Hi, we need an external Mini SAS cable for customers who link a server's host adapter to a disk enclosure. It's 1 m long, passive and shielded, with the same plug on both ends, and carries four lanes each way at 6 Gbit/s over 100 ohm pairs. We plan on 100,000 cables a year at a middle price: it has to feel solid, but buyers do compare. Keep a whole cable under 170 g.

The ports are standard SFF-8088, so those sizes are fixed. The plug's nose is 17.14 x 5.54 mm and enters an opening of 17.74 x 5.84. The port has side rails 1.0 thick and 16.14 apart, and one key, 1.0 x 0.7, at the centre or 2.40 to either side. One cable must fit all three, and never go in upside down. Inside is a 26-contact card-edge socket (SFF-8086, 0.8 pitch, 1.0 board, slot 11.8 wide). The port's top wall has two latch holes, 1.5 wide and 2.0 long, 8.70 apart. They catch 26.28 behind the plug's contact edge, and whatever catches there must rise 1.14 above the nose to come free. Ports sit side by side at 19.01, and customers fill all of them.

In use it gets plugged and unplugged with the equipment running, by someone reaching behind a rack. They must be able to free one plug with one hand, no tools, under 30 N, without disturbing the neighbours. Whatever they grab should survive a 50 N yank. A latched plug has to hold 89 N on the cable, and none of that may reach the electrical joints. The rack door closes 80 mm from the port's face, so the plug, its handle and the bent cable must all fit in there. Air behind the rack reaches 60 °C. The joint between plug and port mustn't leak radio noise.

---

Positions are in mm: y runs back from the nose's tip, z up from the nose's underside.

**What the port and the rack settle**

The port fixes the nose, the catch and the contact edge. What is left to design is the body, the latch and its release, the shielding and the cable's anchorage. Four cases size them:
- 89 N on the cable with the plug latched.
- Release below 30 N, with the catch rising 1.14 above the nose.
- A 50 N yank on the handle.
- Full rows of ports at 19.01 pitch, with a door 80 mm away.

**A rigid nose with fine grooves**

1. *Cast the housing.* A folded sheet nose is the alternative. The three keyways are 1.2 wide at 2.4 pitch, so the lands between them are also 1.2. Two walls of 0.5 sheet would leave 0.2 inside each land, a bend radius of 0.1. Zinc die casting makes the grooves directly, shields all round, and suits 200,000 of each half a year. The mass limit has room for it.

2. *Split it into an upper and a lower shell.* The upper carries the nose's roof and sides, so one casting holds every groove that guides the plug. The guideways sit at z 3.19 to 4.54, above the nose's middle, so an inverted plug meets the rails with solid metal. Their roots are 15.64 apart in front and 15.94 at the rear; the rails have 0.25 a side to enter and 0.10 once home.

3. *Open the roof where it is thin.* Over the socket the roof thins from 0.72 to 0.64 at the tip. A keyway 0.7 deep would break through, so the keyways run out into one window there.

4. *Make the body 18.7 wide.* That leaves 0.31 between neighbours.

**Freeing one plug in a full row**

5. *Pull a ring; don't press a lever.* A rocker with a thumb pad would also lift the catch, but the hand must then pull the body back, and a 0.31 gap gives it no sides to grip. A ring behind the body does both jobs. The first 4 mm of pull frees the latch; then the tab's slot meets a post and further pull withdraws the plug.

6. *One spring-strip latch.* A tongue 6.6 wide and 0.6 thick runs from the rivets to two barbs, 9.2 over both. Their fronts slope at 33.5° to ride over the port's edge. They rest in dimples 0.2 deep, so they reach under the port's wall wherever the nose lies in its play. They must therefore rise 1.14 + 0.2 = 1.34.

7. *Stainless 420, formed soft, then hardened.* Hard 301 strip needs a bend radius of about four thicknesses, 2.4. The barbs reach only 1.4 below the head. Soft 420 takes the 0.9 radius used here.

8. *A wedge on an 18° ramp.* The wedge rises (4 − 0.65) × tan 18° − 0.05 = 1.04, and 0.10 of that closes the gap to the tongue. It pushes 17.7 from the tongue's root; the barbs are 26.2 from it. They rise 0.94 × (1 + 1.5 × 8.5 / 17.7) = 1.6, or 1.7 with the preload bend of step 10, against 1.34 needed.

9. *A coil spring returns the tab.* A steeper ramp could let the latch push the tab back, but that push ends when the barbs seat, before the tab is home. The spring is 0.35 wire, 2.3 across, with 16 coils. Its rate is 70,000 × 0.35⁴ / (8 × 1.95³ × 16) = 1.1 N/mm, so it gives 1.7 N at home and 6 N at full stroke.

10. *Pull force.* The tongue's stiffness at the wedge is 3 × 200,000 × 0.119 / 17.7³ = 12.9 N/mm. With its 1.5° preload bend it deflects 1.4, which takes 18 N. At a friction of 0.2 the pull is 18 × (tan 29.3° + 0.2) + 6 = 20 N. Drag of the barbs in a dry port brings it to about 25 N, an estimate to be tested.

**Where 89 N goes**

11. *Crimp the cable; don't clamp it.* A brass ferrule is crimped to a hexagon of 7.1 over braid and jacket, with a stainless sleeve under the braid so the crimp doesn't crush the pairs. The ferrule's end bears on the lower shell's rear wall: 89 N over half its 11.4 mm² is 16 MPa. The pairs lie slack inside, so the solder sees none of it while the crimp grips.

12. *Two rivets join latch and shells.* Each 2.0 shank takes 44.5 N, or 14 MPa in shear. At the front, toes on the lower shell hook over lips in the upper with 0.04 interference, so the long nose needs no fastener.

13. *The latch is the hard-worked piece.* The pull acts 4.26 below the tongue's middle plane: 89 × 4.26 / (6.6 × 0.6² / 6) = 960 MPa in the tongue's bending at most, just behind the knee; the head's reliefs see more. Rounded reliefs at the head and root keep the corners from tearing. Each release also bends the 5.6 waist at the root to 18 × 17.7 / (5.6 × 0.6² / 6) = 950 MPa, so its fatigue life must be worked out. The barbs' rear faces are raked 11.5°, because the head turns under load and would otherwise slip out.

**Signals and shield**

14. *A 1.0 mm four-layer FR-4 card* carries 13 contacts a face. Ground fingers must be longest, for hot plugging. Layers and fingers aren't in the model yet, so that isn't shown. Two staggered pins locate it one way up, and crush ribs clamp it.

15. *A conductive silicone gasket* sits at the nose's root, squeezed between port and body. Crush ribs bite the ferrule and earth the braid to both shells.

16. *No rubber boot.* The body ends 37 behind its front face. With a 26 bend radius the cable turns within 67 of the port. A 30 mm boot would push that past the door.

**Making 200,000 plugs a year**

- Shells: hot-chamber zinc, nickel plated. Draft is 1° outside and mostly 2.5° inside. The lower needs only a two-part die; the upper needs side slides for the guideways and a front slide for the mouth.
- Latch: progressive die, then hardened.
- Pull tab: moulded acetal, for low friction.
- Gasket: moulded, parted on its rim.
- Ferrule and sleeve: cut from tube and tumbled.
- Card: routed, bevelled, gold plated.
- Return spring: coiled with closed ends.
- Bought: twinax cable (eight 30 AWG pairs), semi-tubular rivets, UV-curing adhesive.

**Building a plug on the cable's end**

1. Thread on the ferrule, push the sleeve under the braid, crimp.
2. Solder the pairs to the card, pot the joints, test the wiring.
3. Lay card and ferrule in the lower shell.
4. Lower the upper shell tilted, slide it 8.4 back so its lips pass under the card, and swing it shut.
5. Stretch on the gasket.
6. Drop in spring, tab and latch, then set both rivets.

**Check against the brief**

- Port fit, three key positions, one way up: met; 0.30 a side in width, 0.15 in height.
- 19.01 pitch: met by the body at 18.7, but not shown for the ring at the standard's 18.80, which leaves 19.01 − 18.80 = 0.21 between centred neighbours. A 17.7 bore would suit the finger better, but with the same sides it makes the ring 20.5 across: neighbouring rings would overlap by 1.5 and push each other aside, and pulling one could drag on the next. The price is a tighter bore of 16.0, to be tried with large fingers. Each tab has 0.15 of play to either side of its post, so two rings can still touch, and their drag must be tried in a full row and a closer slot designed, with a slightly narrower ring, as each plug can also shift by 0.10 in its port.
- 80 mm to the door: met; 67 to the ring's end, 71 with the tab pulled, 67 to a cable bent at 26, which its maker must allow.
- 170 g: met at about 145 g (two plugs of 40 g, 65 g of cable).
- 1 m long: missed as drawn; the run is about 1.13 m and must be shortened.
- 89 N: to be tested. Stress at the head's reliefs is estimated at 1,150 MPa, and the hook relies on a friction of at least 0.12, so a greased port is a risk. A steeper rake, and a temper to suit that stress, are still to be settled.
- Pull off the electrical joints: to be tested. The load path bypasses the solder, but only as long as the crimp grips.
- Release under 30 N: to be tested. A galled port, or friction of 0.3 at the wedge, could exceed it. Pushing the plug in slightly while pulling helps, but the ramp must be made shallower. The socket's grip on the card must be measured too: it resists once the barbs are free, so it doesn't add to the 25 N, but must itself stay under 30 N.
- One hand, no tools: to be tested. The cable passes only 2 to 4 under the ring and the fingertip must press it aside; failing that, the ring must tilt more.
- 50 N yank: to be tested. The ring's sides carry 50 / 3.4 = 15 MPa directly, but the ring also bends round a thin finger; that stress must be calculated, and may call for a thicker ring.
- 6 Gbit/s at 100 ohm: to be tested. The solder pads dip to an estimated 87 ohm over 2.4 mm; the ground layer needs openings under them.
- Radio leakage: to be tested. With the plug hard to one side, the gasket overlaps the port's face by only 0.38 there, and its squeeze varies with the catch's tolerance; the least squeeze has yet to be found.
- 60 °C: met by the acetal, usually rated near 90 °C, and by card and gasket above that; not shown for the cable, which must be bought to suit.
- Middle price: not costed.

design.py (build123d, millimetres) builds the pieces and their assembly, and ends with product, the parts list, where each made piece names the folder of its shop programs. Its other words: bodies: what moves as one, the first standing still; joins: how the copies of a body hold; joints: a tree, each at 0 in the pose drawn; flexible: thin and springy; stops: copies that meet at the end of a range; followers: pushed along until they touch; springs: their two ends; cables: drawn only; order: each copy with the way it comes from, and how far; show: about six seconds of the product at work; stands: false if it is held, hung or bolted down; mounted: what a wall, door or bench holds; set: formed after fitting; limbs: a latch, tab or flap that bends as part of its piece; yearly: how many are made in a year; spec: the ratings, loads, sizes and flows of such a product; tools: tool points with their payload.

FILE: design.py
"""External Mini SAS cable, 1 m, with an SFF-8088 plug at each end.
A plug's own frame: x across, y from the nose's tip toward the cable, z up from the nose's underside."""
from math import cos, hypot, radians, sin, tan

from build123d import *


# Nose, to SFF-8088: it enters a port of 17.74 x 5.84
NOSE_W, NOSE_H, NOSE_L, TIP_CHAMFER = 17.14, 5.54, 28.5, 0.25
GUIDE_Z, GUIDE_H, GROOVE_END = 3.19, 1.35, NOSE_L - 0.1
ZONE_A, ZONE_B, ROOT_A, ROOT_B = 18.45, 5.2, 15.64, 15.94  # guideways: lengths, and sizes across their roots
LEAD_L, LEAD_DEPTH = 1.0, 0.3
KEY_W, KEY_PITCH, KEY_DEPTH, KEY_LEAD_W, KEY_LEAD_L = 1.2, 2.4, 0.7, 1.7, 2.4  # keyways 2, 4 and 6
WINDOW_W = 7.2
BORE_W, ROOF_Z, MOUTH_Z, FLOOR_T = 13.9, 4.14, 4.8, 0.65
SOCKET_L, TONGUE_W, TONGUE_Y = 6.4, 8.85, 0.9  # the floor leaves room for the socket's feet
LIP_X, LIP_END, LIP_T, TOE_X, NIP = 5.8, 8.4, 0.75, 5.65, 0.04  # the front hook between the shells comes tight by NIP as they are swung shut
LEDGE_X, LEDGE_W, LEDGE_Y = 5.9, 1.6, 9.0

# Body: it fits a port pitch of 19.01
BODY_W, BODY_END, TOP, BOTTOM, CHAMFER, EDGE_R = 18.7, 65.3, 10.6, -2.1, 2.0, 0.3
SEAM_LOW, SEAM_HIGH, SEAM_KNEE = 3.4, 6.2, 54.0
WALL, END_WALL, DRAFT_OUT, DRAFT_IN, CORE_R, FLOOR_R = 1.2, 1.5, 1.0, 2.5, 0.9, 0.4
ROOM_W, ROOM_Y, ROOM_END = BODY_W - 2 * WALL, NOSE_L + END_WALL, BODY_END - END_WALL
RECESS_L, RECESS_Z, CHANNEL_W, CHANNEL_Z = 7.0, 9.3, 7.0, 8.7
RIVET_X, RIVET_Y, RIVET_D, RIVET_HOLE, SET_W, SET_Z = 7.3, 56.5, 2.0, 2.15, 6.0, BOTTOM + WALL
GRIP_Y, GRIP_END, SADDLE_W, KEEL_W, KEEL_Z = RIVET_Y - 2.1, RIVET_Y + 2.1, 10.0, 9.4, 5.2
RIB_W, CARD_RIBS, FERRULE_RIBS = 0.7, (17.0, 25.0), (56.4, 57.9)  # crush ribs, tight by NIP, and where they lie along the plug
PLAY, FIT = 0.05, 0.15

# Paddle card, to SFF-8086: 26 contacts, on an edge of 11.6 x 1.0 for a slot of 11.8
CARD_T, CARD_Z, CARD_Y, EDGE_W, BEVEL, CORNER_LEAD = 1.0, 2.14, 0.6, 11.6, 0.3, 0.4
CARD_END, CARD_W = 33.6, 13.5  # the nose's walls centre it
CONTACTS, PITCH, STAGGER, PAD_L = 13, 0.8, 0.2, 2.4
PINS, PIN_D = [(-LEDGE_X, 14.0), (LEDGE_X, 20.0)], 1.4  # staggered, so the card goes in one way up

# Latch, to SFF-8088: its barbs drop into holes of 1.5 x 2.0, 8.70 apart
LATCH_T, LATCH_W, WING_W, WING_L, BEND_R, KNEE_R = 0.6, 6.6, 18.5, 6.8, 0.9, 1.0
CATCH_Y, BARB_SPAN, BARB_H, BARB_LAND, BARB_LEAD, HEAD_L = CARD_Y + 26.28, 9.2, 1.2, 0.1, 33.5, 2.1
RAKE, HOOK_H = 11.5, 1.0  # at 89 N the head turns 7 degrees, and the rake that is left holds down to a friction of 0.12
SINK, DIMPLE_W, DIMPLE_Y = 0.2, 1.2, CATCH_Y - 1.2  # the barbs stand in dimples in the nose, and so reach under the port's wall wherever the plug lies
NECK_W, NECK_L, NECK_R = 6.1, 1.1, 0.5  # relief for the barbs' bends
WAIST_W, WAIST_R = 5.6, 0.75  # round reliefs keep the tongue's root out of the wings' bends
FOOT_Y, SLOPE, JOG, LATCH_HOLE = 27.7, 45, 32, 2.1
PRELOAD = 1.5  # degrees that the tongue is bent down at its root, further than it sits: 1.9 N on the barbs
TONGUE_Z, HEAD_Z, WING_Z = TOP - LATCH_T / 2, NOSE_H + BARB_H + LATCH_T / 2, RECESS_Z + LATCH_T / 2  # middle planes
KNEE_Y = FOOT_Y + (TONGUE_Z - HEAD_Z) / tan(radians(SLOPE))
JOG_X, ROOT_Y, HOOK = 3.7, RIVET_Y - WING_L / 2, HOOK_H * tan(radians(RAKE))
TIP_Y, TIP_Z = CATCH_Y + SINK * tan(radians(RAKE)), NOSE_H - SINK
RIVET_L, DOME_D, DOME_H = RECESS_Z + LATCH_T - SET_Z, 3.5, 1.2
ROLL_D, ROLL_H, TAIL_BORE, TAIL_DEPTH = 3.3, 0.45, 1.4, 1.0  # the rivet's hollow tail, as rolled over

# Pull tab. Its wedge, close behind the latch's knee, climbs a shallow ramp and lifts the barbs by 1.7. In a dry port that takes about 25 N
TAB_W, TAB_T, TAB_Z, TAB_Y = 6.5, 1.0, CHANNEL_Z + PLAY, 30.9
RING_D, RING_BORE, RING_T, RING_Y, RING_TILT, TILT_Y, NECK_Y = 18.8, 16.0, 1.4, 85.5, 6, 67.0, 70.0
STROKE, RAMP, RAMP_LEAD, RAMP_STEP, RAMP_GAP = 4.0, 18, 40, 0.05, 0.65  # the ramp begins RAMP_GAP behind the heel and RAMP_STEP under it, so the wedge lifts no load on the steep lead
WEDGE_H, WEDGE_L, WEDGE_BACK, WEDGE_R, CREST = 1.7, 1.8, 80, 0.5, 0.15  # only its heel and its crest slide
SAG = 0.4  # at home the wedge and the stem hang free by this, so that the tongue doesn't lean on them when the cable is pulled
POST_W, POST_L, POST_Y = 2.4, 3.0, 56.0  # the tab's stop
HEEL_Y, HEEL_Z = TAB_Y + WEDGE_L - WEDGE_R, TAB_Z - WEDGE_H

# Return spring, between a lug under the tab and the end of a pocket: 1.7 N at home, 6 N at full stroke
SPRING_D, SPRING_WIRE, SPRING_COILS, SPRING_FREE, SPRING_L, SPRING_Y, SPRING_Z = 2.3, 0.35, 16, 13.0, 11.5, 40.0, 7.35
LUG_W, LUG_L, LUG_H, POCKET_W = 2.0, 1.5, 2.2, 2.6

# Gasket, ferrule and cable
GASKET_T, GASKET_SEAT, STRETCH = 0.9, 0.25, 0.3  # it lies in a groove, and is as wide as the body once it is stretched
GASKET_RIM, GASKET_BEVEL = 0.5, 0.6  # both faces slope to a thin rim, which gives way to the port's face
CABLE_D, CABLE_Z = 6.5, 4.0
BITE, FLARE, SLACK = 0.15, 0.5, 2.5  # the rear wall bites the jacket; the pairs sag, so that the crimp takes a pull before the solder does
TUBE_D, TUBE_WALL, FERRULE_AF, FERRULE_L = 8.0, 0.5, 7.1, 8.0
SLEEVE_D, SLEEVE_WALL, SLEEVE_L = 5.9, 0.3, 5.0  # the crimp pinches the braid to 0.1 on this sleeve, and the jacket behind it
FERRULE_Y, CRIMP_AF = ROOM_END - FERRULE_L, FERRULE_AF - 2 * TUBE_WALL
PAIR_W, PAIR_T, WIRE_D, PAIR_END = 2.2, 0.8, 0.25, CARD_END + 0.4  # 30 AWG twinax with its drain
PACK_X, PACK_Z = (PAIR_W + 0.03) / 2, PAIR_T + 0.03  # in the jacket the pairs lie two wide and four high

POSES = [(-53.5, -89.5, 18, 5, -38), (53, -84, -14, 5, 35)]
COIL = [78, 78.5, 78, 77, 75, 72.5, 70.5, 71, 74, 75.5, 75, 72.5,
        70, 69.5, 69.5, 69.5, 67.5, 64.5, 63.5, 64, 66.5, 68, 67.5, 65.5,
        62.5, 61, 60.5, 60, 59.5, 62, 68]
COIL_LIFT = {0: 9, 1: 3, 27: 2.5, 28: 7, 29: 9.5, 30: 11}


def prism(width, y0, y1, z0, z1, draft=0.0, r=0.0, x=0.0):
    """A block that has its sizes at z0 and narrows toward z1."""
    with BuildPart() as block:
        with BuildSketch() as plan:
            Rectangle(width, y1 - y0)
            if r:
                fillet(plan.vertices(), r)
        extrude(amount=abs(z1 - z0), taper=draft)
    return Location((x, (y0 + y1) / 2, z0), (0, 180 * (z1 < z0), 0)) * block.part


def core(width, y0, y1, z0, z1, x=0.0):
    """A room in a casting, with draft and round corners."""
    block = prism(width, y0, y1, z0, z1, DRAFT_IN, CORE_R, x)
    return block.fillet(FLOOR_R, block.faces().sort_by(Axis.Z, reverse=z1 < z0)[-1].edges())


def across(points, width):
    """A side profile (y, z), extruded about the middle plane."""
    with BuildPart() as block:
        with BuildSketch(Plane.YZ):
            Polygon(*points, align=None)
        extrude(amount=width / 2, both=True)
    return block.part


def hexagon(flats, y0, y1):
    with BuildPart() as bar:
        with BuildSketch(Plane.XZ.offset(-y1)):
            with Locations((0, CABLE_Z)):
                RegularPolygon(flats / 2, 6, major_radius=False)
        extrude(amount=y1 - y0)
    return bar.part


def rod(d, y0, y1, x=0.0, z=CABLE_Z):
    return Solid.make_cylinder(d / 2, y1 - y0, Plane((x, y0, z), z_dir=(0, 1, 0)))


def below_seam(front=NOSE_L, reach=20):
    """All under the sloping, stepped joint between the shells."""
    rear = BODY_END + reach
    return across([(front, -reach), (rear, -reach), (rear, CABLE_Z), (ROOM_END - 0.2, CABLE_Z), (ROOM_END - 0.9, SEAM_HIGH),
                   (SEAM_KNEE, SEAM_HIGH), (ROOM_Y, SEAM_LOW), (front, SEAM_LOW)], BODY_W + 2 * reach)


def cable_seat(end_play=0.0, rear=BODY_END + 1):
    """The way for the cable with its flared exit, and the hexagon that holds the ferrule against pull, push and twist.
    Two ribs beside the rivets pinch the ferrule all round, and so earth the braid to both shells."""
    r = CABLE_D / 2 - BITE
    flare = Solid.make_cone(r, r + FLARE, FLARE, Plane((0, BODY_END - FLARE, CABLE_Z), z_dir=(0, 1, 0)))
    seat = hexagon(FERRULE_AF + 0.2, FERRULE_Y - 0.1, ROOM_END + end_play) - [hexagon(TUBE_D, y - RIB_W / 2, y + RIB_W / 2) for y in FERRULE_RIBS]
    return [rod(2 * r, GRIP_Y - 1, BODY_END), flare, rod(2 * (r + FLARE), BODY_END, rear), seat + hexagon(FERRULE_AF - 2 * NIP, FERRULE_Y, GRIP_END)]


def gasket_groove():
    front = NOSE_L - GASKET_T - PLAY
    return prism(BODY_W, front, NOSE_L, -1, NOSE_H + 1) - prism(NOSE_W - 2 * GASKET_SEAT, front, NOSE_L, GASKET_SEAT, NOSE_H - GASKET_SEAT)


def mouth(front=-1.0):
    """The room for the socket, and the undercut over the two lips: what the front slide forms."""
    with BuildPart() as room:
        with BuildSketch(Plane.XZ.offset(-LIP_END)):
            with Locations((0, LIP_T)):
                Rectangle(BORE_W, MOUTH_Z - LIP_T, align=(Align.CENTER, Align.MIN))
        extrude(amount=LIP_END - front, taper=-0.7)
        add(prism(NOSE_W, SOCKET_L, NOSE_L, ROOF_Z, NOSE_H), mode=Mode.SUBTRACT)
    return room.part


def make_upper_shell():
    with BuildPart() as shell:
        # body, with its chamfered front
        add(prism(BODY_W, NOSE_L, BODY_END, SEAM_LOW, TOP, DRAFT_OUT))
        chamfer(shell.edges().group_by(Axis.Z)[-1].sort_by(Axis.Y)[0], CHAMFER)
        fillet([e for e in shell.edges() if e.center().Z > CABLE_Z], EDGE_R)
        # nose
        nose = prism(NOSE_W, 0, NOSE_L + 0.5, 0, NOSE_H)
        add(nose.chamfer(TIP_CHAMFER, None, nose.faces().sort_by(Axis.Y)[0].edges()))
        add(below_seam(), mode=Mode.SUBTRACT)
        # the nose's walls run on into the lower shell, and centre it
        add(prism(ROOM_W - 0.4, NOSE_L - 0.5, NOSE_L + 5, ROOF_Z, 0.1, DRAFT_IN))
        # rooms, and the keel under the channel
        add(prism(BORE_W, -1, NOSE_L + 7, 0, ROOF_Z, DRAFT_IN), mode=Mode.SUBTRACT)
        add(core(BORE_W - 0.3, ROOM_Y + 0.6, NOSE_L + 9, SEAM_LOW, RECESS_Z), mode=Mode.SUBTRACT)
        add(core(ROOM_W, NOSE_L + 5.5, ROOT_Y - WALL, SEAM_LOW, RECESS_Z), mode=Mode.SUBTRACT)
        add(core(ROOM_W, RIVET_Y + RECESS_L / 2 + 1, ROOM_END, SEAM_LOW, RECESS_Z), mode=Mode.SUBTRACT)
        add(prism(KEEL_W, ROOM_Y - 0.4, SPRING_Y - LUG_L, RECESS_Z + 0.2, KEEL_Z, DRAFT_IN)
            + prism(KEEL_W, TAB_Y, ROOM_END + 0.5, RECESS_Z + 0.2, CHANNEL_Z - WALL, DRAFT_IN))
        fillet(shell.edges(Select.NEW), EDGE_R)
        add(prism(POCKET_W + 2 * WALL, TAB_Y, SPRING_Y + SPRING_L + WALL, RECESS_Z + 0.2, KEEL_Z, DRAFT_IN))
        fillet(shell.edges(Select.NEW).filter_by(Axis.Y).group_by(Axis.Z)[-1], EDGE_R)
        # saddle over the cable, ledges with ribs that clamp the card, and lips under the lower shell's toes
        add(prism(SADDLE_W, GRIP_Y, GRIP_END, SEAM_HIGH + 0.1, CABLE_Z + 0.1, DRAFT_IN))
        add(cable_seat(FIT), mode=Mode.SUBTRACT)
        for side in (-1, 1):
            x, card = side * (LEDGE_X + 0.5), CARD_Z + CARD_T
            add(prism(2, LEDGE_Y, ROOM_Y, ROOF_Z + 0.1, card + FIT, DRAFT_IN, x=x))
            add([prism(1.6, y - RIB_W / 2, y + RIB_W / 2, card + 2 * FIT, card - NIP, DRAFT_IN, x=x) for y in CARD_RIBS])
            add(prism(1.6, SOCKET_L, LIP_END, 0, LIP_T, x=side * (LIP_X + 0.8)))
        add(mouth(), mode=Mode.SUBTRACT)
        # guideways for the port's rails
        with BuildSketch(Plane.XY.offset(GUIDE_Z)):
            Polygon((ROOT_A / 2 - LEAD_DEPTH, 0), (NOSE_W, 0), (NOSE_W, GROOVE_END), (ROOT_B / 2, GROOVE_END),
                    (ROOT_B / 2, GROOVE_END - ZONE_B), (ROOT_A / 2, ZONE_A), (ROOT_A / 2, LEAD_L), align=None)
            mirror(about=Plane.YZ)
        extrude(amount=GUIDE_H, mode=Mode.SUBTRACT)
        # three keyways with their lead-ins, and the window where they break through the thin roof
        with BuildSketch(Plane.XY.offset(NOSE_H)):
            with GridLocations(KEY_PITCH, 0, 3, 1):
                Rectangle(KEY_W, GROOVE_END, align=(Align.CENTER, Align.MIN))
            with Locations(*[(k * KEY_PITCH, SOCKET_L) for k in (-1, 0, 1)]):
                Polygon((-KEY_LEAD_W / 2, 0), (KEY_LEAD_W / 2, 0), (KEY_W / 2, KEY_LEAD_L), (-KEY_W / 2, KEY_LEAD_L), align=None)
        extrude(amount=-KEY_DEPTH, taper=DRAFT_OUT * 1.5, mode=Mode.SUBTRACT)
        with BuildSketch(Plane.XY.offset(ROOF_Z)):
            edge = KEY_PITCH + KEY_LEAD_W / 2
            Polygon((0, 0), (WINDOW_W / 2, 0), (edge, KEY_LEAD_L), (edge, SOCKET_L), (0, SOCKET_L), align=None)
            mirror(about=Plane.YZ)
        extrude(amount=NOSE_H - ROOF_Z, taper=-DRAFT_IN, mode=Mode.SUBTRACT)
        # the gasket's groove and the barbs' dimples
        add(gasket_groove(), mode=Mode.SUBTRACT)
        add([prism(DIMPLE_W, DIMPLE_Y, GROOVE_END, NOSE_H, TIP_Z, 10, x=side * (BARB_SPAN - LATCH_T) / 2) for side in (-1, 1)], mode=Mode.SUBTRACT)
        # channel for tab and latch: a well under the wedge, the ramp with its steeper lead, and the spring's pocket
        y, z, well, floor = HEEL_Y + RAMP_GAP, HEEL_Z - RAMP_STEP, HEEL_Z - SAG, TAB_Z - SAG
        ramp = [(y - (z - well) / tan(radians(RAMP_LEAD)), well), (y, z), (y + (floor - z) / tan(radians(RAMP)), floor), (ROOT_Y - 1, CHANNEL_Z)]
        channel = across([(NOSE_L - 1, well), *ramp, (BODY_END + 1, CHANNEL_Z), (BODY_END + 1, TOP), (NOSE_L - 1, TOP)], BODY_W)
        add(channel & prism(CHANNEL_W + 0.1, NOSE_L - 2, BODY_END + 2, TOP, NOSE_H, DRAFT_OUT * 1.5), mode=Mode.SUBTRACT)
        pocket = prism(POCKET_W, SPRING_Y - LUG_L - 2 * FIT, SPRING_Y + SPRING_L + PLAY, CHANNEL_Z, SPRING_Z - SPRING_D / 2 - PLAY, DRAFT_OUT * 1.5)
        add(pocket.fillet(FLOOR_R, pocket.edges().filter_by(Axis.Y).group_by(Axis.Z)[0]), mode=Mode.SUBTRACT)
        # recesses that locate the latch's wings, the tab's stop post and the cored rivet holes
        add(prism(BODY_W + 1, RIVET_Y - RECESS_L / 2, RIVET_Y + RECESS_L / 2, TOP, RECESS_Z, DRAFT_IN), mode=Mode.SUBTRACT)
        post = prism(POST_W, POST_Y, POST_Y + POST_L, CHANNEL_Z, TAB_Z + TAB_T + 0.1, DRAFT_OUT)
        add(post.fillet(EDGE_R, post.edges().group_by(Axis.Z)[1]))
        with Locations((-RIVET_X, RIVET_Y, RECESS_Z), (RIVET_X, RIVET_Y, RECESS_Z)):
            Cone(RIVET_HOLE / 2 + 4 * tan(radians(DRAFT_IN)), RIVET_HOLE / 2, 4, align=(Align.CENTER, Align.CENTER, Align.MAX), mode=Mode.SUBTRACT)
    return shell.part


def nose_notch(front=NOSE_L - 1):
    """The opening in the lower shell's front wall that takes the nose."""
    return prism(ROOM_W, front, ROOM_Y + 3, SEAM_HIGH, 0, DRAFT_IN)


def under_toes():
    """The room for the upper shell's lips."""
    return [prism(3, 0, LIP_END + 0.2, -1, LIP_T - NIP, x=side * (TOE_X + 1.5)) for side in (-1, 1)]


def make_lower_shell():
    with BuildPart() as shell:
        add(prism(BODY_W, NOSE_L, BODY_END, SEAM_HIGH, BOTTOM, DRAFT_OUT))
        fillet([e for e in shell.edges() if e.center().Z < CABLE_Z], EDGE_R)
        add(below_seam(), mode=Mode.INTERSECT)
        add(nose_notch(), mode=Mode.SUBTRACT)
        # the nose's floor, which fills the width between the upper shell's walls, with its tongue under the card's edge
        with BuildSketch():
            side = BORE_W / 2 - PLAY
            Polygon((0, TONGUE_Y), (TONGUE_W / 2, TONGUE_Y), (TONGUE_W / 2, SOCKET_L), (side, SOCKET_L), (side, ROOM_Y + 1), (0, ROOM_Y + 1), align=None)
            mirror(about=Plane.YZ)
        extrude(amount=FLOOR_T, taper=DRAFT_IN)
        add(across([(TONGUE_Y, 0), (TONGUE_Y + 2 * TIP_CHAMFER, 0), (TONGUE_Y, TIP_CHAMFER)], NOSE_W), mode=Mode.SUBTRACT)
        # the gasket's groove, with the floor thickened over it
        add(prism(2 * LEDGE_X, NOSE_L - GASKET_T - WALL, ROOM_Y + 1, FLOOR_T, FLOOR_T + GASKET_SEAT, DRAFT_IN))
        add(gasket_groove(), mode=Mode.SUBTRACT)
        # card ledges, whose front ends are the toes of the hook, and the card's pins
        for x, y in PINS:
            add(prism(LEDGE_W, SOCKET_L + 0.2, ROOM_Y + 1, FLOOR_T, CARD_Z, DRAFT_IN, x=x))
            with Locations((x, y, CARD_Z)):
                Cone(PIN_D / 2, PIN_D / 2 - PLAY, CARD_T - 0.1, align=(Align.CENTER, Align.CENTER, Align.MIN))
        add(under_toes(), mode=Mode.SUBTRACT)
        # rooms before and behind the bulkhead, and the cable's seat
        add(core(ROOM_W, ROOM_Y, RIVET_Y - SET_W / 2 - 1, SEAM_HIGH, SET_Z), mode=Mode.SUBTRACT)
        add(core(ROOM_W, GRIP_Y - 6, GRIP_Y, SEAM_HIGH, SET_Z + 1), mode=Mode.SUBTRACT)
        add(core(ROOM_W, GRIP_END, ROOM_END, SEAM_HIGH, SET_Z + 1), mode=Mode.SUBTRACT)
        add(prism(SADDLE_W + 2 * FIT, GRIP_Y - 1, GRIP_END + 1, SEAM_HIGH, CABLE_Z, DRAFT_IN), mode=Mode.SUBTRACT)
        add(cable_seat(), mode=Mode.SUBTRACT)
        # recesses for the rivets' set heads, and their cored holes
        with BuildSketch(Plane.XY.offset(BOTTOM)):
            with Locations((-RIVET_X - SET_W / 2, RIVET_Y), (RIVET_X + SET_W / 2, RIVET_Y)):
                SlotCenterToCenter(SET_W, SET_W)
        extrude(amount=SET_Z - BOTTOM, taper=DRAFT_IN, mode=Mode.SUBTRACT)
        with Locations((-RIVET_X, RIVET_Y, SET_Z), (RIVET_X, RIVET_Y, SET_Z)):
            Cone(RIVET_HOLE / 2, RIVET_HOLE / 2 + 8 * tan(radians(DRAFT_IN)), 8, align=(Align.CENTER, Align.CENTER, Align.MIN), mode=Mode.SUBTRACT)
    return shell.part

def make_latch():
    """Stainless spring strip, formed soft and then hardened. Its tongue is the spring that seats the barbs."""
    bend = BEND_R + LATCH_T / 2
    with BuildPart() as latch:
        # tongue: the leaf spring
        with BuildSketch(Plane.YZ):
            with BuildLine():
                FilletPolyline((CATCH_Y - HEAD_L, HEAD_Z), (FOOT_Y, HEAD_Z), (KNEE_Y, TONGUE_Z), (ROOT_Y + WING_L, TONGUE_Z), radius=(bend, KNEE_R + LATCH_T / 2))
            trace(line_width=LATCH_T)
        extrude(amount=LATCH_W / 2, both=True)
        # wings, bridged over the tab
        with BuildSketch(Plane.XZ.offset(-ROOT_Y)):
            with BuildLine():
                low = JOG_X + (TONGUE_Z - WING_Z) / tan(radians(JOG))
                FilletPolyline((-WING_W / 2, WING_Z), (-low, WING_Z), (-JOG_X, TONGUE_Z), (JOG_X, TONGUE_Z), (low, WING_Z), (WING_W / 2, WING_Z), radius=bend)
            trace(line_width=LATCH_T)
        extrude(amount=-WING_L)
        with Locations((-RIVET_X, RIVET_Y, TOP), (RIVET_X, RIVET_Y, TOP)):
            Hole(LATCH_HOLE / 2)
        with Locations(*[(side * (WAIST_W / 2 + WAIST_R), ROOT_Y, TOP) for side in (-1, 1)]):
            Hole(WAIST_R)
        # head with two barbs, hooked behind and sloped in front; round reliefs where it leaves the tongue
        neck, land = CATCH_Y - HOOK, TIP_Y - BARB_LAND
        with BuildSketch(Plane.XZ.offset(HEAD_L - CATCH_Y)):
            with BuildLine():
                x = (BARB_SPAN - LATCH_T) / 2
                FilletPolyline((-x, TIP_Z), (-x, HEAD_Z), (x, HEAD_Z), (x, TIP_Z), radius=bend)
            trace(line_width=LATCH_T)
        extrude(amount=HOOK - HEAD_L - NECK_R)
        add([prism(4, neck, neck + NECK_L, NOSE_H + HOOK_H, TOP, r=NECK_R, x=side * (NECK_W / 2 + 2)) for side in (-1, 1)], mode=Mode.SUBTRACT)
        add(across([(TIP_Y, TIP_Z), (NOSE_L, TIP_Z), (NOSE_L, NOSE_H + HOOK_H), (neck, NOSE_H + HOOK_H)], NOSE_W), mode=Mode.SUBTRACT)
        add(across([(land, TIP_Z), (land - HEAD_L, TIP_Z), (land - HEAD_L, TIP_Z + HEAD_L * tan(radians(BARB_LEAD)))], NOSE_W), mode=Mode.SUBTRACT)
    return latch.part


def tab_rise(y):
    return max(y - TILT_Y, 0) * tan(radians(RING_TILT))


def make_pull_tab():
    end, top, swell = RING_Y + RING_D / 2 + 1, TAB_Z + TAB_T, (RING_T - TAB_T) / 2
    with BuildPart() as tab:
        # stem, neck and ring
        with BuildSketch() as plan:
            with Locations((0, RING_Y)):
                Circle(RING_D / 2)
            with Locations((0, NECK_Y)):
                Rectangle(TAB_W, 1, align=(Align.CENTER, Align.MIN))
            make_hull()
            with Locations((0, TAB_Y)):
                Rectangle(TAB_W, NECK_Y - TAB_Y, align=(Align.CENTER, Align.MIN))
            fillet(plan.vertices().filter_by_position(Axis.Y, NECK_Y - 0.1, NECK_Y + 0.1), 5)
            with Locations((0, RING_Y)):
                Circle(RING_BORE / 2, mode=Mode.SUBTRACT)
            # the slot round the post ends the stroke both ways
            with Locations((0, POST_Y - STROKE)):
                RectangleRounded(POST_W + 0.3, POST_L + STROKE, 0.3, align=(Align.CENTER, Align.MIN), mode=Mode.SUBTRACT)
        extrude(amount=2 * TOP)
        # from the side: the wedge in front, and the thicker ring that tilts up from the cable
        with BuildSketch(Plane.YZ) as side:
            back = TAB_Y + WEDGE_L + WEDGE_H / tan(radians(WEDGE_BACK))
            Polygon((TAB_Y, HEEL_Z), (TAB_Y + WEDGE_L, HEEL_Z), (back, TAB_Z), (TILT_Y, TAB_Z), (end, TAB_Z + tab_rise(end) - swell),
                    (end, top + tab_rise(end) + swell), (TILT_Y, top), (back, top), (TAB_Y + WEDGE_R + 0.1, top + CREST), (TAB_Y, top + CREST), align=None)
            fillet(side.vertices().filter_by_position(Axis.X, TILT_Y - 0.1, TILT_Y + 0.1), 20)
            fillet([v for v in side.vertices() if v.X < back + 0.1 and (v.Y < top - 0.1 or v.X < TAB_Y + 0.1)], WEDGE_R)
        extrude(amount=RING_D, both=True, mode=Mode.INTERSECT)
        fillet([e for e in tab.edges() if e.length > RING_BORE and abs(hypot((e @ 0.3).X, (e @ 0.3).Y - RING_Y) - RING_BORE / 2) < 0.01], EDGE_R)  # kind to the finger
        add(prism(LUG_W, SPRING_Y - LUG_L, SPRING_Y, TAB_Z, TAB_Z - LUG_H, DRAFT_OUT, EDGE_R))  # the spring's lug
    return tab.part


def make_return_spring():
    with BuildPart() as spring:
        with BuildSketch():
            Circle(SPRING_D / 2)
            Circle(SPRING_D / 2 - SPRING_WIRE, mode=Mode.SUBTRACT)
        extrude(amount=SPRING_L)
    return spring.part


def make_paddle_card():
    with BuildPart() as card:
        with BuildSketch() as plan:
            Polygon((0, CARD_Y), (EDGE_W / 2, CARD_Y), (EDGE_W / 2, SOCKET_L + 0.6), (CARD_W / 2, SOCKET_L + 0.6), (CARD_W / 2, CARD_END), (0, CARD_END), align=None)
            mirror(about=Plane.YZ)
            fillet(plan.vertices().group_by(Axis.Y)[1].sort_by(Axis.X)[1:3], 0.5)
            chamfer(plan.vertices().group_by(Axis.Y)[0], CORNER_LEAD)
            with Locations(*[(x + (1 if x > 0 else -1), y) for x, y in PINS]):
                SlotCenterToCenter(2, PIN_D + 2 * PLAY, mode=Mode.SUBTRACT)
        extrude(amount=CARD_T)
        add([across([(CARD_Y, z), (CARD_Y + BEVEL, z), (CARD_Y, abs(z - BEVEL))], CARD_W) for z in (0, CARD_T)], mode=Mode.SUBTRACT)
    return card.part


def make_gasket():
    """Conductive silicone of 30 Shore A, filled with nickel-graphite, as moulded. It goes on either way round.
    It is stretched into the groove at the root of the nose; the port's face squeezes it against the body."""
    proud = (BODY_W - NOSE_W) / 2
    with BuildPart() as gasket:
        with BuildSketch():
            RectangleRounded(BODY_W - STRETCH, NOSE_H + 2 * proud - STRETCH, proud)
            Rectangle(NOSE_W - 2 * GASKET_SEAT - STRETCH, NOSE_H - 2 * GASKET_SEAT - STRETCH, mode=Mode.SUBTRACT)
        extrude(amount=GASKET_T)
        for end in (0, -1):
            face = gasket.faces().sort_by(Axis.Z)[end]
            chamfer(face.outer_wire().edges(), GASKET_BEVEL, (GASKET_T - GASKET_RIM) / 2, reference=face)
    return gasket.part


def make_sleeve():
    # it lies under the braid, bears the crimp and keeps it off the pairs
    with BuildPart() as sleeve:
        add(rod(SLEEVE_D, FERRULE_Y, FERRULE_Y + SLEEVE_L))
        add(rod(SLEEVE_D - 2 * SLEEVE_WALL, FERRULE_Y, FERRULE_Y + SLEEVE_L), mode=Mode.SUBTRACT)
    return sleeve.part


def make_ferrule():
    """A round tube, as crimped."""
    with BuildPart() as ferrule:
        add(hexagon(FERRULE_AF, FERRULE_Y, ROOM_END))
        add(hexagon(CRIMP_AF, FERRULE_Y, ROOM_END), mode=Mode.SUBTRACT)
    return ferrule.part


def contact_x(number, face):
    """Where a contact lies across the card; face is 1 on top (row B, transmit) and -1 underneath (row A, receive)."""
    return (number - (CONTACTS + 1) / 2) * PITCH + face * STAGGER


def make_cable_end():
    # The bought cable's stripped end: braid and jacket as the crimp and the rear wall squeeze them, and eight pairs in two rows.
    # On both faces each pair lands as drain, P, N on contacts 1-2-3, 4-5-6, 7-8-9 or 10-11-12. The upper row at one plug
    # is the lower row at the other, so B2 (TX+) reaches A2 (RX+), B3 (TX-) reaches A3 (RX-), and so on
    with BuildPart() as end:
        add([hexagon(CRIMP_AF, FERRULE_Y, ROOM_END), rod(CABLE_D - 2 * BITE, ROOM_END, BODY_END), rod(CABLE_D, BODY_END - FLARE / 2, BODY_END)])
        add(make_sleeve(), mode=Mode.SUBTRACT)
        for face in (1, -1):
            z = CARD_Z + CARD_T / 2 + face * (CARD_T + WIRE_D - 0.02) / 2
            for lane in range(4):
                x = contact_x(2 + 3 * lane, face)
                packed, layer = (PACK_X if x > 0 else -PACK_X), face * PACK_Z * (1.5 if lane in (1, 2) else 0.5)
                for y, place in (FERRULE_Y, (packed, CABLE_Z + layer)), (FERRULE_Y - 10, (x, CABLE_Z - SLACK + layer)), (PAIR_END + 3, (x, z)), (PAIR_END, (x, z)):
                    with BuildSketch(Plane.XZ.offset(-y)):
                        with Locations(place):
                            SlotOverall(PAIR_W, PAIR_T)
                loft(ruled=True)
                add([rod(WIRE_D, CARD_END - PAD_L, PAIR_END, x + k * PITCH, z) for k in (-1, 0, 1)])
    return end.part


def make_potting(card, cable_end):
    # adhesive cured over the solder joints
    with BuildPart() as bead:
        add(prism(EDGE_W - 0.6, CARD_END - PAD_L - 0.6, PAIR_END + 1.5, CARD_Z - 1, CARD_Z + CARD_T + 1))
        fillet(bead.edges(), 0.6)
        add([Pos(0, 0, CARD_Z) * card, cable_end], mode=Mode.SUBTRACT)
    return bead.part


def make_rivet():
    # semi-tubular, as set: the tail rolls over without swelling the shank in the thin zinc
    with BuildPart() as rivet:
        with BuildSketch(Plane.XZ):
            with BuildLine():
                tail, floor = -RIVET_L, TAIL_DEPTH - RIVET_L
                TangentArc((0, DOME_H), (DOME_D / 2, 0), tangent=(1, 0))
                Polyline((DOME_D / 2, 0), (RIVET_D / 2, 0), (RIVET_D / 2, tail), (ROLL_D / 2, tail))
                ThreePointArc((ROLL_D / 2, tail), ((ROLL_D + TAIL_BORE) / 4, tail - ROLL_H), (TAIL_BORE / 2, tail))
                Polyline((TAIL_BORE / 2, tail), (TAIL_BORE / 2, floor), (0, floor), (0, DOME_H))
            make_face()
        revolve(axis=Axis.Z)
    return rivet.part


PLUGS = [Pos(x, y, NOSE_W / 2 * abs(sin(radians(roll)))) * Rot(Z=heading) * Rot(X=pitch) * Rot(Y=roll) for x, y, heading, pitch, roll in POSES]

if __name__ == "__main__":
    upper, lower, latch, tab, card = make_upper_shell(), make_lower_shell(), make_latch(), make_pull_tab(), make_paddle_card()
    gasket, ferrule, cable_end, rivet = make_gasket(), make_ferrule(), make_cable_end(), make_rivet()
    potting, sleeve, spring = make_potting(card, cable_end), make_sleeve(), make_return_spring()
    assembly = Compound(children=[
        *[plug * lower for plug in PLUGS],  # Lower shell
        *[plug * upper for plug in PLUGS],  # Upper shell
        *[plug * latch for plug in PLUGS],  # Latch
        *[plug * tab for plug in PLUGS],  # Pull tab
        *[plug * Location((0, SPRING_Y, SPRING_Z), (-90, 0, 0)) * spring for plug in PLUGS],  # Return spring
        *[plug * Pos(0, 0, CARD_Z) * card for plug in PLUGS],  # Paddle card
        *[plug * Location((0, NOSE_L, NOSE_H / 2), (90, 0, 0)) * gasket for plug in PLUGS],  # EMI gasket
        *[plug * ferrule for plug in PLUGS],  # Ferrule
        *[plug * sleeve for plug in PLUGS],  # Sleeve
        *[plug * cable_end for plug in PLUGS],  # Cable end
        *[plug * potting for plug in PLUGS],  # Potting
        *[plug * Pos(x, RIVET_Y, RECESS_Z + LATCH_T) * rivet for plug in PLUGS for x in (-RIVET_X, RIVET_X)],  # Rivet
    ])


def at(n, *point):
    return list((PLUGS[n - 1] * Pos(point)).position)


def way(n, *vector):
    return [b - a for a, b in zip(at(n, 0, 0, 0), at(n, *vector))]


def cable_run():
    turns = [[-r * cos(radians(30 * k)), r * sin(radians(30 * k)), CABLE_D / 2 + COIL_LIFT.get(k, 0)] for k, r in enumerate(COIL)]
    points = [at(1, 0, BODY_END, CABLE_Z), *turns, at(2, 0, BODY_END, CABLE_Z)]
    ways = [way(1, 0, 1, 0), *[list((Vector(b) - Vector(a)).normalized()) for a, b in zip(points, points[2:])], way(2, 0, -1, 0)]
    return [["frame", point, direction] for point, direction in zip(points, ways)]


def plug_steps(n):
    up = way(n, 0, 0, 1)
    return [
        {"group": f"wired card {n}", "steps": [
            {"put": [f"Ferrule-{n}"]},
            # the cable goes through the ferrule still round and whole, takes the sleeve under its braid, and is then crimped and fanned out
            {"put": [f"Cable end-{n}"], "from": way(n, 0, 1, 0), "travel": 40},
            {"put": [f"Sleeve-{n}"], "from": way(n, 0, -1, 0), "travel": 35},
            {"put": [f"Paddle card-{n}"], "from": way(n, 0, -1, 0), "travel": 10},
            {"put": [f"Potting-{n}"], "in_place": "poured"}]},
        {"put": [f"Lower shell-{n}"]},
        {"put": [f"@wired card {n}"], "from": up, "travel": 15},
        # the upper shell slides on from the front, with its lips under the card, and is swung shut
        {"put": [f"Upper shell-{n}"], "turn": {"at": at(n, 0, LEDGE_Y, LIP_T), "axis": way(n, 1, 0, 0), "angle": 6}, "path": [way(n, 0, -LIP_END, 0), way(n, 0, 0, 15)]},
        {"put": [f"EMI gasket-{n}"], "from": way(n, 0, -1, 0), "travel": 32},
        {"put": [f"Return spring-{n}"], "from": up, "travel": 10},
        {"put": [f"Pull tab-{n}"], "from": up, "travel": 10},
        {"put": [f"Latch-{n}"], "from": up, "travel": 10},
        {"put": [f"Rivet-{2 * n - 1}", f"Rivet-{2 * n}"], "from": up, "travel": 15}]


ENDS = (1, 2)
product = {
    "name": "External Mini SAS cable, SFF-8088 to SFF-8088, 1 m",
    "yearly": 100000,
    "pieces": {
        "Lower shell": {"folder": "lower_shell", "material": "zinc", "finish": "nickel"},
        "Upper shell": {"folder": "upper_shell", "material": "zinc", "finish": "nickel"},
        "Latch": {"folder": "latch", "material": "stainless steel 420", "finish": "stainless steel", "flexible": True},
        "Pull tab": {"folder": "pull_tab", "material": "acetal (POM)", "finish": "#3f6fd0 plastic"},
        "Return spring": {"folder": "return_spring", "material": "stainless steel 304", "finish": "stainless steel"},
        "Paddle card": {"folder": "paddle_card", "material": "FR4", "finish": "green plastic"},
        # the gasket is of a silicone that is filled to conduct
        "EMI gasket": {"folder": "emi_gasket", "material": "silicone", "finish": "black rubber"},
        "Sleeve": {"folder": "sleeve", "material": "stainless steel 304", "finish": "stainless steel"},
        "Ferrule": {"folder": "ferrule", "material": "brass C260", "finish": "tin", "set": True},
        # one unbroken cable of copper, polyethylene, foil and braid in a PVC jacket: its two ends are pieces, and the run between them is under cables
        "Cable end": {"bought": "shielded twinax cable, 8 pairs 30 AWG, 100 ohm, PVC jacket 6.5", "material": "PVC", "finish": "black rubber", "grams": 1.5},
        "Potting": {"bought": "UV-curing adhesive", "material": "resin", "finish": "clear", "grams": 0.1},
        "Rivet": {"bought": "semi-tubular rivet 2 x 12, round head", "material": "cold-heading steel C10C", "finish": "nickel", "set": True}},
    "bodies": {"frame": [], **{f"tab {n}": [f"Pull tab-{n}"] for n in ENDS}},
    "joins": [join for n in ENDS for join in (
        [f"Ferrule-{n}", f"Cable end-{n}", "crimp"],
        [f"Sleeve-{n}", f"Cable end-{n}", "crimp"],
        [f"Cable end-{n}", f"Paddle card-{n}", "solder"],
        [f"Potting-{n}", f"Paddle card-{n}", "glue"],
        *[[f"Rivet-{k}", f"Lower shell-{n}", "stake"] for k in (2 * n - 1, 2 * n)])],
    "joints": [{"name": f"pull {n}", "type": "slide", "on": "frame", "moves": f"tab {n}", "at": at(n, 0, POST_Y, TAB_Z), "axis": way(n, 0, 1, 0), "range": [0, STROKE]} for n in ENDS],
    "stops": [{"joint": f"pull {n}", "at": end, "between": [f"Pull tab-{n}", f"Upper shell-{n}"]} for n in ENDS for end in (0, STROKE)],
    # stem and tongue bend all along their length, and have no hinge; at full stroke they use most of these ranges
    "limbs": [limb for n in ENDS for limb in (
        {"name": f"wedge {n}", "of": f"Pull tab-{n}", "box": [[-TAB_W, TAB_Y - 1, CABLE_Z], [TAB_W, ROOT_Y - STROKE, TOP]],
         "at": at(n, 0, ROOT_Y - STROKE, TAB_Z + TAB_T / 2), "axis": way(n, -1, 0, 0), "range": [0, 5]},
        {"name": f"latch {n}", "of": f"Latch-{n}", "box": [[-BARB_SPAN, ZONE_A, CABLE_Z], [BARB_SPAN, ROOT_Y - 0.1, TOP + 1]],
         "at": at(n, 0, ROOT_Y, TONGUE_Z), "axis": way(n, -1, 0, 0), "range": [0, 4]})],
    "followers": [follower for n in ENDS for follower in (
        {"joint": f"wedge {n}", "between": [f"wedge {n}", f"Upper shell-{n}"], "toward": -1},
        {"joint": f"latch {n}", "between": [f"latch {n}", f"wedge {n}"], "toward": -1})],
    "springs": [{"copy": f"Return spring-{n}", "from": ["frame", at(n, 0, SPRING_Y + SPRING_L, SPRING_Z)], "to": [f"wedge {n}", at(n, 0, SPRING_Y, SPRING_Z)]} for n in ENDS],
    "cables": [{"d": CABLE_D, "finish": "black rubber", "through": cable_run()}],
    # both plugs are built on the ends of the one cable, so nothing is left to join in the last two steps
    "order": [*[{"group": f"plug {n}", "steps": plug_steps(n)} for n in ENDS], {"put": ["@plug 1"]}, {"put": ["@plug 2"], "from": [0, 0, 1], "travel": 30}],
    "show": [{"move": {f"pull {n}": to}, "seconds": 1.5} for n in ENDS for to in (STROKE, 0)],
    "stands": False, "mounted": [f"Upper shell-{n}" for n in ENDS],
    "spec": {
        "mates": [["Upper shell-1", "SFF-8088 plug"], ["Paddle card-1", "SFF-8086 card edge"]],  # the other plug is the same
        "swap": {"pull": way(1, 0, 1, 0), "grip": "Pull tab-1", "release": "pull 1", "tools": False},
        # the port's 89 N is shared by the two barbs, and is given at the middle between them
        "loads": [{"on": "Latch-1", "newtons": 89, "way": way(1, 0, -1, 0), "at": at(1, 0, CATCH_Y, NOSE_H + HOOK_H / 2)}, {"on": "Cable end-2", "newtons": 89, "way": way(2, 0, 1, 0)},
                  {"joint": "pull 1", "newtons": 50}],
        "watts": 0, "grams": 145}}  # two plugs of 40 g, and 65 g for the run of cable, which is drawn without weight
